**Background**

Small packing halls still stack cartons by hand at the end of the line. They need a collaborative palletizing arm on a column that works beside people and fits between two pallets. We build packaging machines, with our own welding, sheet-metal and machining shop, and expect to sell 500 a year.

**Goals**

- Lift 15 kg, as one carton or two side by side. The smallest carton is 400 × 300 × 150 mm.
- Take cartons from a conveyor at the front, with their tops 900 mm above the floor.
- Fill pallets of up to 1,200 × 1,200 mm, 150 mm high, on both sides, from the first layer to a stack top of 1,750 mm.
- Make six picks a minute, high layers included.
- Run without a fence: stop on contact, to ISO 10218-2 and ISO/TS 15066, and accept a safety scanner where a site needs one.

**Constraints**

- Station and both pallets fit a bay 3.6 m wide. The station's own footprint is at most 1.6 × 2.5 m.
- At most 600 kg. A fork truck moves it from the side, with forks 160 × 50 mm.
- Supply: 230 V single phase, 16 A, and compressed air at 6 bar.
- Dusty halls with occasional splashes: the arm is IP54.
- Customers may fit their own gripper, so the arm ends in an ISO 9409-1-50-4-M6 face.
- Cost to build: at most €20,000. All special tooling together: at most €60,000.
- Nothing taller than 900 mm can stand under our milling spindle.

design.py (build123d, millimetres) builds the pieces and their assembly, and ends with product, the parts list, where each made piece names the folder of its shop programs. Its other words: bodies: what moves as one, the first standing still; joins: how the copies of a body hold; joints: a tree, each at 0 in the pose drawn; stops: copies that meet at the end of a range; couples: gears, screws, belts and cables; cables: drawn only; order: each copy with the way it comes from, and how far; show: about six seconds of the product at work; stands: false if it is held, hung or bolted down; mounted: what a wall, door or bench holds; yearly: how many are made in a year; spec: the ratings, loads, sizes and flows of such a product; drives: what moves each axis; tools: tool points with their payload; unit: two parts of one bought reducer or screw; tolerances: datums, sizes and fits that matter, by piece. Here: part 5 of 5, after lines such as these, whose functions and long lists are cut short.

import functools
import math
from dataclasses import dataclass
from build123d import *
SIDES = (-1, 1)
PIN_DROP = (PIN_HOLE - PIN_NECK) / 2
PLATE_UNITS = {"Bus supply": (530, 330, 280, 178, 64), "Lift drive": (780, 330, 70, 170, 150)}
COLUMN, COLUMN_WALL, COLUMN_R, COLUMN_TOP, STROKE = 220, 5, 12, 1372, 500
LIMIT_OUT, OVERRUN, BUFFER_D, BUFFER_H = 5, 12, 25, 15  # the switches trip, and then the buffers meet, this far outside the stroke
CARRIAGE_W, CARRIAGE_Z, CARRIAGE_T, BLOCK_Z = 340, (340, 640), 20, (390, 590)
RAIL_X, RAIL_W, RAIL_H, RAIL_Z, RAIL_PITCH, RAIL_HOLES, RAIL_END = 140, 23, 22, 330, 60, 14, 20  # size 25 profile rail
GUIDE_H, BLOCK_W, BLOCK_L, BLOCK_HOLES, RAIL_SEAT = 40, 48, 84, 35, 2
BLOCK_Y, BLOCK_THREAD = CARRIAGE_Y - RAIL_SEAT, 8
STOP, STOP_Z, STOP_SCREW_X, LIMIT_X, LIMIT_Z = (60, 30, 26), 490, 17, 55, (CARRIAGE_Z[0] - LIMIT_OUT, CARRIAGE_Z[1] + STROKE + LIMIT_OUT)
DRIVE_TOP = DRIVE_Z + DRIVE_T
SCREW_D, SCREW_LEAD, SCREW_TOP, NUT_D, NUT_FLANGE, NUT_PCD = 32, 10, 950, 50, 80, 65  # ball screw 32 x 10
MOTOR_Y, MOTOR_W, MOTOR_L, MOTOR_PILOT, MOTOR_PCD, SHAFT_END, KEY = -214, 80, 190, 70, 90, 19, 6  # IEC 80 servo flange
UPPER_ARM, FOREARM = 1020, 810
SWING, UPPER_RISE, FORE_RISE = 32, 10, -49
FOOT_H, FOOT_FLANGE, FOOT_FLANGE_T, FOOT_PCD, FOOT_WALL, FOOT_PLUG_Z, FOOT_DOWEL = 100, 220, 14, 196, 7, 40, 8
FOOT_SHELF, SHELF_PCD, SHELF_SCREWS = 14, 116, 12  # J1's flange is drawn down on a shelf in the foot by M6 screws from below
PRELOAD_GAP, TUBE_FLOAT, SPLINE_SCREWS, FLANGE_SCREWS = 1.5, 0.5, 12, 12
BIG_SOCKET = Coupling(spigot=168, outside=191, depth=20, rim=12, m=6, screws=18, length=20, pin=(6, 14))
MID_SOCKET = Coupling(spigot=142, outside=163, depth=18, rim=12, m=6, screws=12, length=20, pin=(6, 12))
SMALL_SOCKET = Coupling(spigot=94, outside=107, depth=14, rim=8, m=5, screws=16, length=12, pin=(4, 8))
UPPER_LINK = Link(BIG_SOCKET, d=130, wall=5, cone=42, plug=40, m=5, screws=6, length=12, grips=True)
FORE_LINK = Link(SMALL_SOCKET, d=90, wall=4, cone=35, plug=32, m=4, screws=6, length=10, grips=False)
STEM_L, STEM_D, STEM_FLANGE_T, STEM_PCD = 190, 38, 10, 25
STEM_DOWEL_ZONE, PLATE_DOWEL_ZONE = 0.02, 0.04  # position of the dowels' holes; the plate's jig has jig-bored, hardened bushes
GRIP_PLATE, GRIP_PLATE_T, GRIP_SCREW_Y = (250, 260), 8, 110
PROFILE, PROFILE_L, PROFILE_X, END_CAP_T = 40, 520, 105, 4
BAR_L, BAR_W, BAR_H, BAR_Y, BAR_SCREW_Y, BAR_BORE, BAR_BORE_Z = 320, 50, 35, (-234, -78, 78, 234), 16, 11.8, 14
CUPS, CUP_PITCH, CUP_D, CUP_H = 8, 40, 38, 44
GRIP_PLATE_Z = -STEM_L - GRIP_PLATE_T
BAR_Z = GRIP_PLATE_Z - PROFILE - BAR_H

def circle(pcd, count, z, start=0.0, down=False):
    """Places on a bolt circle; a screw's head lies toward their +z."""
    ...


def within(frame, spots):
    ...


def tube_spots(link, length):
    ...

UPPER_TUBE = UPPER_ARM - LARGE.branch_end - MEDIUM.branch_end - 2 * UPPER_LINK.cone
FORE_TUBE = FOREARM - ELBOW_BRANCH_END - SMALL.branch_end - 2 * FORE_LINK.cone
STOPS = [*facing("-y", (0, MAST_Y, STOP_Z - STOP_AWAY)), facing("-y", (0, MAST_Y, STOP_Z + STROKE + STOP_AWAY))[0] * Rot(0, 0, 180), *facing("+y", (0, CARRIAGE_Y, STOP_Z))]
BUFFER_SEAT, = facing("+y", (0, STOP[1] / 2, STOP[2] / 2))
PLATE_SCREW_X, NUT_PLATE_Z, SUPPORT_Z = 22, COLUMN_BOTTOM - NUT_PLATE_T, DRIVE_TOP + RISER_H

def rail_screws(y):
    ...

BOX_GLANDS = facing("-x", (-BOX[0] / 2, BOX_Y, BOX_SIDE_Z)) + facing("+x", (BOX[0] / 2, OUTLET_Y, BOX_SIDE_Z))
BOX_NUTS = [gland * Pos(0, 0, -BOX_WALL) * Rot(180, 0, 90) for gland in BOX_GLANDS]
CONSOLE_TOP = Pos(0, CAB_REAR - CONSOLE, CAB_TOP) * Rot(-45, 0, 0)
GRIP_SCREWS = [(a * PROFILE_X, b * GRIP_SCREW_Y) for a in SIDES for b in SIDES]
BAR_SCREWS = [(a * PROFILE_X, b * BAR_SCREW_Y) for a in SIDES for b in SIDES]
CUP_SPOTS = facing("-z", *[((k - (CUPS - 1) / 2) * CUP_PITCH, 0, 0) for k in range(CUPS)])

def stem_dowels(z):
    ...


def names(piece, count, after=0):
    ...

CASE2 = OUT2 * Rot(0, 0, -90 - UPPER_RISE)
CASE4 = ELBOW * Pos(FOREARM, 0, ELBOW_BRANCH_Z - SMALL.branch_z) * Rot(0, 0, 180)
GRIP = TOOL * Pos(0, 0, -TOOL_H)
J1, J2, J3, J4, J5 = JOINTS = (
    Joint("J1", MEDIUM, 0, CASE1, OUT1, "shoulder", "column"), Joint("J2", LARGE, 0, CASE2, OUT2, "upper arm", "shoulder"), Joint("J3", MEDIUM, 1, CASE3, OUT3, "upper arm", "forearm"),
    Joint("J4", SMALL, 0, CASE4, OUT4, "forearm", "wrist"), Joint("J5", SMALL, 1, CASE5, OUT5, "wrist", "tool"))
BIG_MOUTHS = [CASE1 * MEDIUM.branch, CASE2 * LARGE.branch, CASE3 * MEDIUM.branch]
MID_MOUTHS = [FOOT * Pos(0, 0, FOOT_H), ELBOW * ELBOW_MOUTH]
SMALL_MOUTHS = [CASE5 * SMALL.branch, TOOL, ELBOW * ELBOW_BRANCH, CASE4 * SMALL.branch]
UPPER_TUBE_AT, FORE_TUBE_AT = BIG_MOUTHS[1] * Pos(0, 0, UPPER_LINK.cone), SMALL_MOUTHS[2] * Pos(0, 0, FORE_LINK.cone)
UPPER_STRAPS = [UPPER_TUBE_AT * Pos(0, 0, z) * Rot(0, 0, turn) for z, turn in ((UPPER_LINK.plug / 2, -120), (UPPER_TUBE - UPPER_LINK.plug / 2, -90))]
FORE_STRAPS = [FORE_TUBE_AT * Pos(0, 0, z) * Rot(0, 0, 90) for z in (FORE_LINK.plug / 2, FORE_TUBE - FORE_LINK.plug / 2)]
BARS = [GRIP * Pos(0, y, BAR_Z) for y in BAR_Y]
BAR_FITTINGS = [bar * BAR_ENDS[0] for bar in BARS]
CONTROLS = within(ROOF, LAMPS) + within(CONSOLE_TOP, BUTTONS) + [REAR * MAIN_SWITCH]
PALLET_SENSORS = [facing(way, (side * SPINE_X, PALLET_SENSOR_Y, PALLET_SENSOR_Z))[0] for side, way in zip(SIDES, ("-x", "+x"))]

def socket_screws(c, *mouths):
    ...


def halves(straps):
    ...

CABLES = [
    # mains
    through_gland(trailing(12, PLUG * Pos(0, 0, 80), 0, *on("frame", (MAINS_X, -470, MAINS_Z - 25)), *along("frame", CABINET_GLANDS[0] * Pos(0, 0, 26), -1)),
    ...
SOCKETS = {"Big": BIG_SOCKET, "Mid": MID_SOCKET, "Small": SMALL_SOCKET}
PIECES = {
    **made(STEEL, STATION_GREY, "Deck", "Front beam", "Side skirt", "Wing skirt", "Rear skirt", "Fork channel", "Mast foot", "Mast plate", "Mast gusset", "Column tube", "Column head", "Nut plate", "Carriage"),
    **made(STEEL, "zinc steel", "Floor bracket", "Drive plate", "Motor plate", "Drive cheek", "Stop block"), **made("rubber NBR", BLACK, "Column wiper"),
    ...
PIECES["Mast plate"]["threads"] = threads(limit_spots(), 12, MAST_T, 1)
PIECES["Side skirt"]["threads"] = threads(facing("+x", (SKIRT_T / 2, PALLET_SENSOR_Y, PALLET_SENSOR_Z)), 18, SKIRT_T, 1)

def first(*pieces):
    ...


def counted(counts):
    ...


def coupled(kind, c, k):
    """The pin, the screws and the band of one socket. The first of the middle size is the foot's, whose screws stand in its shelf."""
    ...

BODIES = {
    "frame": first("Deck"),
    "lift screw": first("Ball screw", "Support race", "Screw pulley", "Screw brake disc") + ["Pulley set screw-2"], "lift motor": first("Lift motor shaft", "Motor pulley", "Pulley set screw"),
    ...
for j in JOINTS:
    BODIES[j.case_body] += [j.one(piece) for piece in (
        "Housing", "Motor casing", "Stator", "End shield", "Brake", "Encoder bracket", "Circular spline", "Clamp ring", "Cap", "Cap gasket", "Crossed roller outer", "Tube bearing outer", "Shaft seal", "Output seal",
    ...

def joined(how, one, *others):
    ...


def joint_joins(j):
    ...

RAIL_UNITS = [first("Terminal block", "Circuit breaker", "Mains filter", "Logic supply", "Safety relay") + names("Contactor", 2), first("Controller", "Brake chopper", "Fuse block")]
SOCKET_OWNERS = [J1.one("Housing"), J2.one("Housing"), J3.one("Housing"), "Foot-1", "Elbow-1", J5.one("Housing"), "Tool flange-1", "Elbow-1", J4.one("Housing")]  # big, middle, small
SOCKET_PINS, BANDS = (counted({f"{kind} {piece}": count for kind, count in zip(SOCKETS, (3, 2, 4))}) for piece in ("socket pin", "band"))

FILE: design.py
JOINS = [  # frames are MAG-welded, weld nuts projection-welded, studs and door pins stud-welded; seam sealer closes the cabinet's joints before painting; screws in arm, gripper and lift are set with thread locker
    *joined("weld", "Deck-1", "Front beam-1", "Rear skirt-1", *counted({"Side skirt": 2, "Wing skirt": 2, "Fork channel": 2})),
    # every corner of the base is welded over its whole height
    *[join for side, wing in zip(names("Side skirt", 2), names("Wing skirt", 2))
      for join in joined("weld", side, "Front beam-1", "Rear skirt-1", wing, *names("Fork channel", 2)) + joined("weld", wing, "Front beam-1")],
    *joined("weld", "Front beam-1", *names("Weld nut", 8)), *joined("weld", "Rear skirt-1", *names("Weld nut", 8, 8)),
    *joined("weld", "Mast plate-1", "Mast foot-1", *names("Mast gusset", 2)), *joined("weld", "Mast foot-1", *names("Mast gusset", 2)),
    *joined("weld", "Column tube-1", *first("Column head", "Nut plate", "Carriage")), ["Nut plate-1", "Carriage-1", "weld"],
    *[[dowel, cheek, "press"] for dowel, cheek in zip(names("Cheek dowel", 2), names("Drive cheek", 2))],
    *[join for frame in names("Side frame", 2) for join in joined("weld", frame, *first("Front panel", "Roof", "Console", "Rear panel"))], ["Cable hanger-1", "Front panel-1", "weld"],
    *joined("press", "Front panel-1", *names("Clinch nut", 2)), *joined("press", "Column head-1", *names("Foot dowel", 2)), *joined("press", "Gripper stem-1", *names("Tool dowel", 3)),
    ["Support race-1", "Ball screw-1", "press"],  # a close fit, clamped by the unit's lock nut
    *[[stud, sheet, "weld"] for stud, sheet in zip(names("Earth stud", 3), first("Left door", "Right door", "Rear panel"))],
    *joined("weld", "Left door-1", *names("Door pin", 2)), *joined("weld", "Right door-1", *names("Door pin", 2, 2)), ["Column wiper-1", "Roof-1", "glue"],
    *joined("press", "Energy chain-1", *names("Chain plug", 2)),
    *[[f"{bush}-1", f"{wall}-1", "press"] for bush, wall in (("Deck grommet", "Deck"), ("Channel grommet", "Fork channel"), ("Mast grommet", "Mast plate"))],
    *[join for rail, units in zip(names("DIN rail", 2), RAIL_UNITS) for join in joined("snap", rail, *units)],
    *[[cap, f"Gripper rail-{k % 2 + 1}", "press"] for k, cap in enumerate(names("Rail end cap", 4))],
    *[join for link in ("Upper arm", "Forearm") for join in joined("glue", f"{link} tube-1", *names(f"{link} adapter", 2)) + joined("clamp", f"{link} tube-1", *names(f"{link} strap", 4))],
    *[[copy, owner, "press"] for copies in (SOCKET_PINS, BANDS) for copy, owner in zip(copies, SOCKET_OWNERS)],
    *[join for j in JOINTS for join in joint_joins(j)]]

# ---------------------------------------------------------------- order of assembly
X, Y, Z = Vector(1, 0, 0), Vector(0, 1, 0), Vector(0, 0, 1)


def way(place):
    return Plane(place).z_dir


def put(copies, direction, travel):
    return {"put": [copies] if isinstance(copies, str) else copies, "from": [round(v, 6) for v in direction], "travel": travel}


def led(copies, *moves):
    return {"put": copies, "path": [list(move) for move in moves]}


def each(copies, places, travel):
    """One step a copy, each along its own axis."""
    return [put(copy, way(place), travel) for copy, place in zip(copies, places)]


def group(name, base, *steps):
    return {"group": name, "steps": [{"put": [base]}, *steps]}


def pin_step(kind, c, k, mouth):
    return put(coupled(kind, c, k)[0], way(mouth * c.pin_spot(0)), 30)


def band_step(kind, c, k):
    return {"put": coupled(kind, c, k)[-1:], "in_place": "opened"}  # a closed band, stretched over the socket before it is joined


def coupling_steps(kind, c, k, mouth):
    return [*each(coupled(kind, c, k)[1:-1], socket_screws(c, mouth), 40), band_step(kind, c, k)]

def joint_steps(j, *more):
    """The drive is built in its casing, pushed into the housing from the output side, and closed there.
    The gear is meshed on the bench: the cup goes into the ring, and the cam into the cup last, turning. It slides onto the rotor's flat while the rotor is still free of its brake.
    The crossed roller is pressed onto the bare hub, and the encoder bracket centres itself on the centre tube before its posts are tightened.
    The spring pins are pressed to the floor of their holes in the hub. The hub screws, tightened crosswise, draw them into the flexspline, so that nothing pushes on its diaphragm.
    Anaerobic flange sealant goes between hub and flexspline, and thread sealant on hub and flange screws, whose threads end in the grease.
    The hub screws are class 10.9, tightened to 80 N m (M12), 24 (M8) or 10 (M6); the pins alone carry more than twice the torque of gear or brake."""
    s, rear, front, far = j.size, way(j.case), -way(j.case), j.size.top + 20
    bearings = [list(pair) for pair in zip(j.many("Rotor bearing outer", 2), j.many("Rotor bearing inner", 2))]

    def fit(direction, *pieces):
        return put([j.one(piece) for piece in pieces], direction, far)

    def screw(direction, piece, count):
        return put(j.many(piece, count), direction, far)

    return [
        group(f"{j.name} rotor", j.one("Rotor shaft"), fit(rear, "Rotor")),
        group(f"{j.name} encoder", j.one("Encoder bracket"), fit(rear, "Tube bearing outer", "Tube bearing inner"), fit(front, "Motor encoder head"), fit(rear, "Output encoder head"), screw(rear, "Encoder screw", 2)),
        group(f"{j.name} shield", j.one("End shield"), fit(front, "Lead bush")),
        group(f"{j.name} cam", j.one("Wave generator"), fit(front, "Tube seal")),
        group(f"{j.name} gear", j.one("Circular spline"), fit(front, "Flexspline"), put(f"@{j.name} cam", rear, far)),
        group(f"{j.name} output", j.one("Output hub"), fit(front, "Crossed roller outer", "Crossed roller inner"), screw(rear, "Hub pin", s.pins[3]), fit(rear, "Centre tube")),
        group(f"{j.name} drive", j.one("Motor casing"), put(bearings[0], rear, far), fit(rear, "Stator"), put(f"@{j.name} rotor", rear, far), put(bearings[1], rear, far),
              fit(rear, "Wave spring"), put(f"@{j.name} shield", rear, far), screw(rear, "Shield screw", 3), fit(front, "Shaft seal"),
              put(f"@{j.name} gear", front, far), screw(front, "Spline screw", SPLINE_SCREWS), put(f"@{j.name} output", front, far), screw(front, "Hub screw", 8),
              screw(rear, "Bracket post", 3), fit(rear, "Brake", "Brake disc"), screw(rear, "Brake screw", 3), fit(rear, "Motor encoder ring"),
              put(f"@{j.name} encoder", rear, far), screw(rear, "Board post", 3), fit(rear, "Output encoder ring"),
              *[put(bush, end, 30) for bush, end in zip(j.many("Cable bush", 2), (front, rear))], fit(rear, "Thermal pad"), fit(rear, "Drive board"), screw(rear, "Cap post", 3)),
        group(j.name, j.one("Housing"), put(f"@{j.name} drive", front, far), fit(front, "Casing O-ring"), fit(front, "Clamp ring"), screw(front, "Clamp screw", s.clamp[4]), fit(front, "Output seal"),
              fit(front, "Hub O-ring"), fit(front, "Output flange"), screw(front, "Flange screw", FLANGE_SCREWS), fit(rear, "Cap gasket"), *more)]


def link_steps(name, link, place, length, straps):
    out, sides = way(place), [Plane(half).x_dir for half in halves(straps)]
    return group(name, f"{name} tube-1", put(f"{name} adapter-1", -out, 60), put(f"{name} adapter-2", out, 60), *each(names(f"{name} screw", 2 * link.screws), within(place, tube_spots(link, length)), 30),
                 *[put(copy, side, link.d) for piece, count in (("strap", 4), ("strap screw", 4), ("holder", 2), ("holder screw", 2)) for copy, side in zip(names(f"{name} {piece}", count), sides[::4 // count])])


UNDER_BLOCKS = [screw for screw, spot in zip(names("Rail screw", 2 * RAIL_HOLES), rail_screws(0)) if any(abs(spot.position.Z - z) < BLOCK_L / 2 + 6 for z in BLOCK_Z)]
ORDER = [
    group("beam", "Front beam-1", *[led(names("Weld nut", 4, 4 * k), Y * 20, X * 100 * side) for k, side in enumerate(SIDES)]), group("rear", "Rear skirt-1", put(names("Weld nut", 8, 8), -Y, 30)),
    group("base", "Deck-1", put("@beam", -Y, 50), put(names("Fork channel", 2), -Z, 150), put(names("Side skirt", 2), -Z, 150), put(names("Wing skirt", 2), -Z, 150), put("@rear", -Z, 150)),
    {"put": ["@base"]}, put(["Deck grommet-1", "Earth screw-2"], Z, 30), put("Channel grommet-1", -Y, 30),
    *[step for k, out in ((0, -Y), (1, Y)) for step in (put(names("Floor bracket", 2, 2 * k), out, 50), put(names("Bracket bolt", 8, 8 * k), out, 40))],
    *each(names("Pallet sensor", 2), PALLET_SENSORS, 80),
    *each(names("Pallet sensor nut", 2), [sensor * Rot(180, 0, 0) for sensor in PALLET_SENSORS], 70),
    group("mast", "Mast foot-1", put("Mast plate-1", Z, 50), put(names("Mast gusset", 2), Z, 1000)), put("@mast", Z, 50), put(names("Mast bolt", 8), Z, 1100), put("Mast grommet-1", -Y, 40),
    *[put([f"Guide rail-{k + 1}", *names("Guide block", 2, 2 * k)], -Y, 60) for k in range(2)],
    put([screw for screw in names("Rail screw", 2 * RAIL_HOLES) if screw not in UNDER_BLOCKS], -Y, 80),
    {**put(UNDER_BLOCKS, -Y, 80), "aside": {guide: [0, 0, 100] for guide in names("Guide block", 4)}}, put(names("Stop block", 2), -Y, 60), put(names("Stop screw", 4), -Y, 60),
    *each(names("Lift buffer", 2), [stop * BUFFER_SEAT for stop in STOPS], 30), put(names("Limit switch", 2), Y, 90), put(names("Limit switch nut", 2), Y, 40),
    *[step for k in (1, 2) for step in (group(f"cheek {k}", f"Drive cheek-{k}", put(f"Cheek dowel-{k}", Y, 30)), put(f"@cheek {k}", -Y, 30))], put(names("Cheek bolt", 4), Y, 50),
    group("lift drive", "Drive plate-1", put("Support riser-1", Z, 30), put(first("Support housing", "Support race"), Z, 60), put(names("Support screw", 4), Z, 90), put("Motor plate-1", -Z, 30),
          put(names("Slide washer", 4), Z, 30), put(names("Slide screw", 4), Z, 40), put(first("Lift motor", "Lift motor shaft"), Z, 80), put(names("Lift motor screw", 4), Z, 220), put("Motor pulley-1", -Z, 60), put("Pulley set screw-1", -X, 180)),
    group("column", "Column tube-1", put("Column head-1", Z, 30), put("Nut plate-1", -Z, 30), put("Carriage-1", Y, 30), put("Stop block-3", Y, 40), put(names("Stop screw", 2, 4), Y, 50),
          put("Energy chain-1", -Y, 30), put(names("Chain screw", 2), -Y, 70), put(names("Chain plug", 2), -Y, 30), put(first("Ball screw", "Ball nut"), -Z, 680), put(names("Ball nut screw", 6), -Z, 210), put("@lift drive", -Z, 280),
          put(first("Screw brake", "Screw brake disc"), -Z, 70), put(names("Screw brake screw", 4), -Z, 70), put("Screw pulley-1", -Z, 60), put("Pulley set screw-2", -X, 180), {"put": ["Lift belt-1"], "in_place": "wound"}),  # endless, laid on with the motor slid back
    # the drive plate's screws are tightened with the column down, so that the ball nut centres the bearing unit
    put("@column", -Y, 200), put(names("Block screw", 16), -Y, 300), put(names("Drive plate screw", 4), Z, 1200),
    group("electrics", "Electrical plate-1", put(names("DIN rail", 2), -X, 30), put(names("DIN rail screw", 6), -X, 30), put("Earth screw-1", -X, 30),
          *[put(units, -X, 30) for units in RAIL_UNITS], put(first(*PLATE_UNITS), -X, 200), put(names("Unit screw", 8), -X, 200)),
    put("@electrics", Z, 1000), put(names("Plate screw", 3), Y, 60),
    group("cabinet", "Front panel-1", put(names("Clinch nut", 2), Y, 60), put("Cable hanger-1", Y, 60), put("Side frame-1", -X, 50), put("Side frame-2", X, 50), put("Rear panel-1", Y, 80),
          put("Console-1", way(CONSOLE_TOP), 100), put("Roof-1", Z, 100),
          put("Earth stud-3", -Y, 30), put("Earth nut-3", -Y, 30), led(["Chain end-1"], X * 30, Y * 120, X * 200), led(names("Chain screw", 2, 2), X * 30, Y * 120, X * 200),
          put(names("Line socket", 3), Y, 30), put(names("Line socket nut", 3), -Y, 30),
          put(names("Cable gland", 2), -Y, 30), led(names("Gland nut", 2), Y * 60, Z * -500), put("Touch screen-1", way(CONSOLE_TOP), 70), put(names("Screen screw", 4), -way(CONSOLE_TOP), 60),
          *each(names("Signal lamp", 2) + first("Stop button", "Start button", "Release button", "Main switch"), CONTROLS, 70), *each(names("Panel nut", 6), [control * Rot(180, 0, 0) for control in CONTROLS], 60)),
    put("@cabinet", Z, 1250), *[led([f"Cabinet screw-{k}"], Z * 130, Y * 110, X * 200 * side) for k, side in zip((1, 3), SIDES)],
    put(["Cabinet screw-2", "Cabinet screw-4"], Z, 60), put(names("Rear screw", 3), Y, 30),  # a bead of sealant then closes the foot on the deck
    {"put": ["Column wiper-1"], "in_place": "opened"},  # slit once to go round the column, and bonded where the column centres it
    group("air unit", "Air regulator-1", put("Shut-off valve-1", -X, 30), put("Air inlet-1", -X, 30)), put("@air unit", -Y, 30), put(names("Regulator screw", 2), -Y, 100),
    group("foot", "Foot-1", pin_step("Mid", MID_SOCKET, 0, MID_MOUTHS[0]), put("Arm connector-1", -X, 60)),
    group("elbow", "Elbow-1", pin_step("Mid", MID_SOCKET, 1, MID_MOUTHS[1]), pin_step("Small", SMALL_SOCKET, 2, SMALL_MOUTHS[2])), group("tool flange", "Tool flange-1", pin_step("Small", SMALL_SOCKET, 1, SMALL_MOUTHS[1])),
    *joint_steps(J1, pin_step("Big", BIG_SOCKET, 0, BIG_MOUTHS[0]), put("@foot", -Z, 40), put(names("Shelf screw", SHELF_SCREWS), -Z, 120), band_step("Mid", MID_SOCKET, 0)),
    *[step for j, kind, k, mouths in ((J2, "Big", 1, BIG_MOUTHS), (J3, "Big", 2, BIG_MOUTHS), (J4, "Small", 3, SMALL_MOUTHS), (J5, "Small", 0, SMALL_MOUTHS))
      for step in joint_steps(j, pin_step(kind, SOCKETS[kind], k, mouths[k]))],
    put(names("Foot dowel", 2), Z, 30), put("@J1", Z, 30), *[led([screw], Z * 45, Plane(spot).x_dir * 200) for screw, spot in zip(names("Foot screw", 8), circle(FOOT_PCD, 8, 0, 22.5))],
    put("Junction box-1", -Y, 100), put(names("Box screw", 2), -Y, 110), *each(first("Conduit gland", "Conduit elbow"), BOX_GLANDS, 30),
    *[led([nut], way(place) * 20, Y * -100) for nut, place in zip(names("Conduit nut", 2), BOX_NUTS)], put("Column holder-1", X, 30), put("Column holder screw-1", X, 60),
    link_steps("Upper arm", UPPER_LINK, UPPER_TUBE_AT, UPPER_TUBE, UPPER_STRAPS), link_steps("Forearm", FORE_LINK, FORE_TUBE_AT, FORE_TUBE, FORE_STRAPS),
    *[step for part, direction, kind, c, k, mouth in (
        ("@J2", 1, "Big", BIG_SOCKET, 0, BIG_MOUTHS[0]), ("@Upper arm", 1, "Big", BIG_SOCKET, 1, BIG_MOUTHS[1]), ("@J3", -1, "Big", BIG_SOCKET, 2, BIG_MOUTHS[2]),
        ("@elbow", -1, "Mid", MID_SOCKET, 1, MID_MOUTHS[1]), ("@Forearm", 1, "Small", SMALL_SOCKET, 2, SMALL_MOUTHS[2]), ("@J4", -1, "Small", SMALL_SOCKET, 3, SMALL_MOUTHS[3]),
        ("@J5", -1, "Small", SMALL_SOCKET, 0, SMALL_MOUTHS[0]), ("@tool flange", -1, "Small", SMALL_SOCKET, 1, SMALL_MOUTHS[1]))
      for step in (put(part, way(mouth) * direction, 60), *coupling_steps(kind, c, k, mouth))],
    group("stem", "Gripper stem-1", put("Tool dowel-1", Z, 30), put(names("Tool dowel", 2, 1), -Z, 30)), put("@stem", -Z, 30), put(names("Stem screw", 4), -Z, STEM_L + 20), put("Gripper plate-1", -Z, 30), put(names("Stem screw", 4, 4), -Z, 40),
    *[step for k in range(2) for step in (group(f"rail {k + 1}", f"Gripper rail-{k + 1}", *[put(f"T-nut-{n + 1}", -Y, PROFILE_L + 20) for n in sorted(
        (n for n in range(20) if n // 2 % 2 == k), key=lambda n: -(GRIP_SCREWS[n][1] if n < 4 else BAR_Y[n // 4 - 1] + BAR_SCREWS[n % 4][1]))],
        put(f"Rail end cap-{k + 1}", -Y, 30), put(f"Rail end cap-{k + 3}", Y, 30)), put(f"@rail {k + 1}", -Z, 30))],
    put(names("Gripper plate screw", 4), Z, 40), put(names("Vacuum bar", 4), -Z, 30), put(names("Bar screw", 16), -Z, 70), put(names("Suction cup", 4 * CUPS), -Z, 30),
    put(names("Bar fitting", 4), -X, 30), put(names("Bar plug", 4), X, 30), put(names("Ejector", 2), Z, 30), put(names("Ejector screw", 4), Z, 70),
    group("valves", "Valve block-1", put("Conduit end-1", Z, 30)), put("@valves", -Y, 120), put(names("Valve screw", 2), Z, 130), put(first("Mains plug", "Air coupling"), Z, 50),
    # the covers go on once the cables are plugged in
    *[step for j in JOINTS for step in (put(j.one("Cap"), way(j.case), 110), put(j.many("Cap screw", 3), way(j.case), 40))], put("Junction box lid-1", -Y, 30), put(names("Lid screw", 4), -Y, 30),
    *[step for k, (name, grille, out) in enumerate((("Left door", "Filter fan", -X), ("Right door", "Exit filter", X))) for step in (
        group(name, f"{name}-1", put([f"Earth stud-{k + 1}", *names("Door pin", 2, 2 * k)], -out, 30), put(f"Earth nut-{k + 1}", -out, 30), put(f"{grille}-1", out, 80), put(names("Vent screw", 4, 4 * k), -out, 80)),
        led([f"@{name}"], Z * PIN_DROP, out * 100), put(names("Door screw", 8, 8 * k), out, 30))],
    # on site, the floor is drilled through the brackets
    *[put(names(piece, 4), Z, 160) for piece in ("Floor anchor", "Anchor washer", "Anchor nut")]]

# Rated is the lesser of the gear's limit for average torque and 0.8 of the motor's through the gear; peak is the gear's limit. Top speeds are for light loads.
# With the gripper level, as it works, J2 holds 746 N m at most and J3 255; with a full gripper held out sideways, J3 is over rated but under peak.
# The ranges are the controller's; its collision model stops J2, J3 and J4 short where the arm would meet junction box, cabinet or itself.
SIDEWAYS, TO_CONVEYOR = way(CASE2), 90 + SWING
AXES = {J1: (Z, (TO_CONVEYOR - 180, TO_CONVEYOR + 180), 180, 281, 459), J2: (SIDEWAYS, (UPPER_RISE - 270, UPPER_RISE + 90), 120, 819, 1147),
        J3: (SIDEWAYS, (FORE_RISE - UPPER_RISE - 160, FORE_RISE - UPPER_RISE + 160), 150, 281, 459), J4: (SIDEWAYS, (-180, 180), 210, 101, 204), J5: (Z, (-180, 180), 210, 101, 204)}
CHAIN = ("column", "shoulder", "upper arm", "forearm", "wrist", "tool")


def reach_to(swing, out, height, lift, turn=0):
    """The axes' values that hold the cups level at this distance from the column and this height, with the elbow up."""
    rise = height - lift + (CASE4.position.Z - GRIP.position.Z - BAR_Z + CUP_H) - CASE2.position.Z
    span, slope = math.hypot(out, rise), math.degrees(math.atan2(rise, out))
    upper, fore = (slope + side * math.degrees(math.acos((span ** 2 + a ** 2 - b ** 2) / (2 * span * a))) for side, a, b in ((1, UPPER_ARM, FOREARM), (-1, FOREARM, UPPER_ARM)))
    values = {"lift": lift, "J1": swing, "J2": UPPER_RISE - upper, "J3": upper - fore - UPPER_RISE + FORE_RISE, "J4": fore - FORE_RISE, "J5": turn - swing}
    return {name: round(value, 1) for name, value in values.items()}


product = {
    "name": "Collaborative palletizer on a lifting column",
    "yearly": 500,
    "pieces": PIECES,
    "bodies": BODIES,
    "joins": JOINS,
    "tolerances": {piece: {"features": [{"at": list(spot.position), "size": "H7", "position": zone} for spot in stem_dowels(z)]}
                   for piece, z, zone in (("Gripper stem", GRIP_PLATE_T / 2 - STEM_L, STEM_DOWEL_ZONE), ("Gripper plate", GRIP_PLATE_Z + GRIP_PLATE_T / 2, PLATE_DOWEL_ZONE))},
    "joints": [
        {"name": "lift", "type": "slide", "on": "frame", "moves": "column", "at": [0, BLOCK_Y + GUIDE_H / 2, STOP_Z], "axis": [0, 0, 1], "range": [-OVERRUN, STROKE + OVERRUN]},
        {"name": "lift screw", "type": "hinge", "on": "frame", "moves": "lift screw", "at": [0, 0, SUPPORT_Z], "axis": [0, 0, 1]},
        {"name": "lift motor", "type": "hinge", "on": "frame", "moves": "lift motor", "at": [0, MOTOR_Y, DRIVE_TOP + 10], "axis": [0, 0, 1]},
        *[{"name": j.name, "type": "hinge", "on": parent, "moves": child, "at": list((j.case * Pos(0, 0, j.size.roller_z + j.size.roller[2] / 2)).position), "axis": list(AXES[j][0]), "range": list(AXES[j][1])}
          for j, parent, child in zip(JOINTS, CHAIN, CHAIN[1:])],
        *[{"name": f"{j.name} rotor", "type": "hinge", "on": j.case_body, "moves": f"{j.name} rotor", "at": list((j.case * Pos(0, 0, j.size.stack_z)).position), "axis": list(AXES[j][0])} for j in JOINTS]],
    "stops": [{"joint": "lift", "at": -OVERRUN, "between": ["Stop block-3", "Lift buffer-1"]}, {"joint": "lift", "at": STROKE + OVERRUN, "between": ["Stop block-3", "Lift buffer-2"]}],
    "couples": [
        {"follows": "lift screw", "drive": "lift", "ratio": -360 / SCREW_LEAD, "between": ["Ball screw-1", "Ball nut-1"], "unit": True},
        {"follows": "lift motor", "drive": "lift screw", "between": ["Motor pulley-1", "Screw pulley-1"], "belt": "Lift belt-1"},
        *[{"follows": f"{j.name} rotor", "drive": j.name, "ratio": j.size.ratio * (1 if j.case_body == child else -1), "between": [j.one("Wave generator"), j.one("Flexspline")], "unit": True}
          for j, child in zip(JOINTS, CHAIN[1:])]],
    "drives": [{"joint": "lift", "by": first("Lift motor", "Lift motor shaft"), "rated": 3600, "peak": 9000, "speed": 210, "brake": True},
               *[{"joint": j.name, "by": [j.one("Stator"), j.one("Rotor")], "rated": rated, "peak": peak, "speed": speed, "brake": True} for j, (_, _, speed, rated, peak) in AXES.items()]],
    "tools": [{"on": "Gripper plate-1", "at": list((GRIP * Pos(0, 0, BAR_Z - CUP_H)).position), "payload_kg": 15}],  # cartons; 22 kg with the gripper
    "stands": False, "mounted": names("Floor bracket", 4) + names("Floor anchor", 4),  # anchored to the floor against creeping; it does not tip without
    "cables": CABLES,
    "order": ORDER,
    "show": [
        {"move": reach_to(0, 1400, 1000, 0), "seconds": 0.8}, {"move": reach_to(TO_CONVEYOR - 14, 900, 1150, 0), "seconds": 1.4}, {"move": reach_to(TO_CONVEYOR - 14, 900, 900, 0), "seconds": 0.6},
        {"light": True, "seconds": 0.3}, {"move": reach_to(TO_CONVEYOR - 14, 900, 1500, 250), "seconds": 1.2}, {"move": reach_to(TO_CONVEYOR + 80, 1200, 1950, STROKE, 90), "seconds": 1.4},
        {"move": reach_to(TO_CONVEYOR + 80, 1200, 1750, STROKE, 90), "seconds": 0.6}],
    "spec": {"grams": 540000, "volts": 230, "watts": 3500, "ip": 54,
             "flows": [{"of": "air", "bar": 0.8, "in": list((bar * CUP_SPOTS[-1] * Pos(0, 0, CUP_H - 4)).position), "out": list((fitting * Pos(20, 0, 14)).position), "bore": 4}
                       for bar, fitting in zip(BARS, BAR_FITTINGS)]},  # suction, from the furthest cup of each bar
}
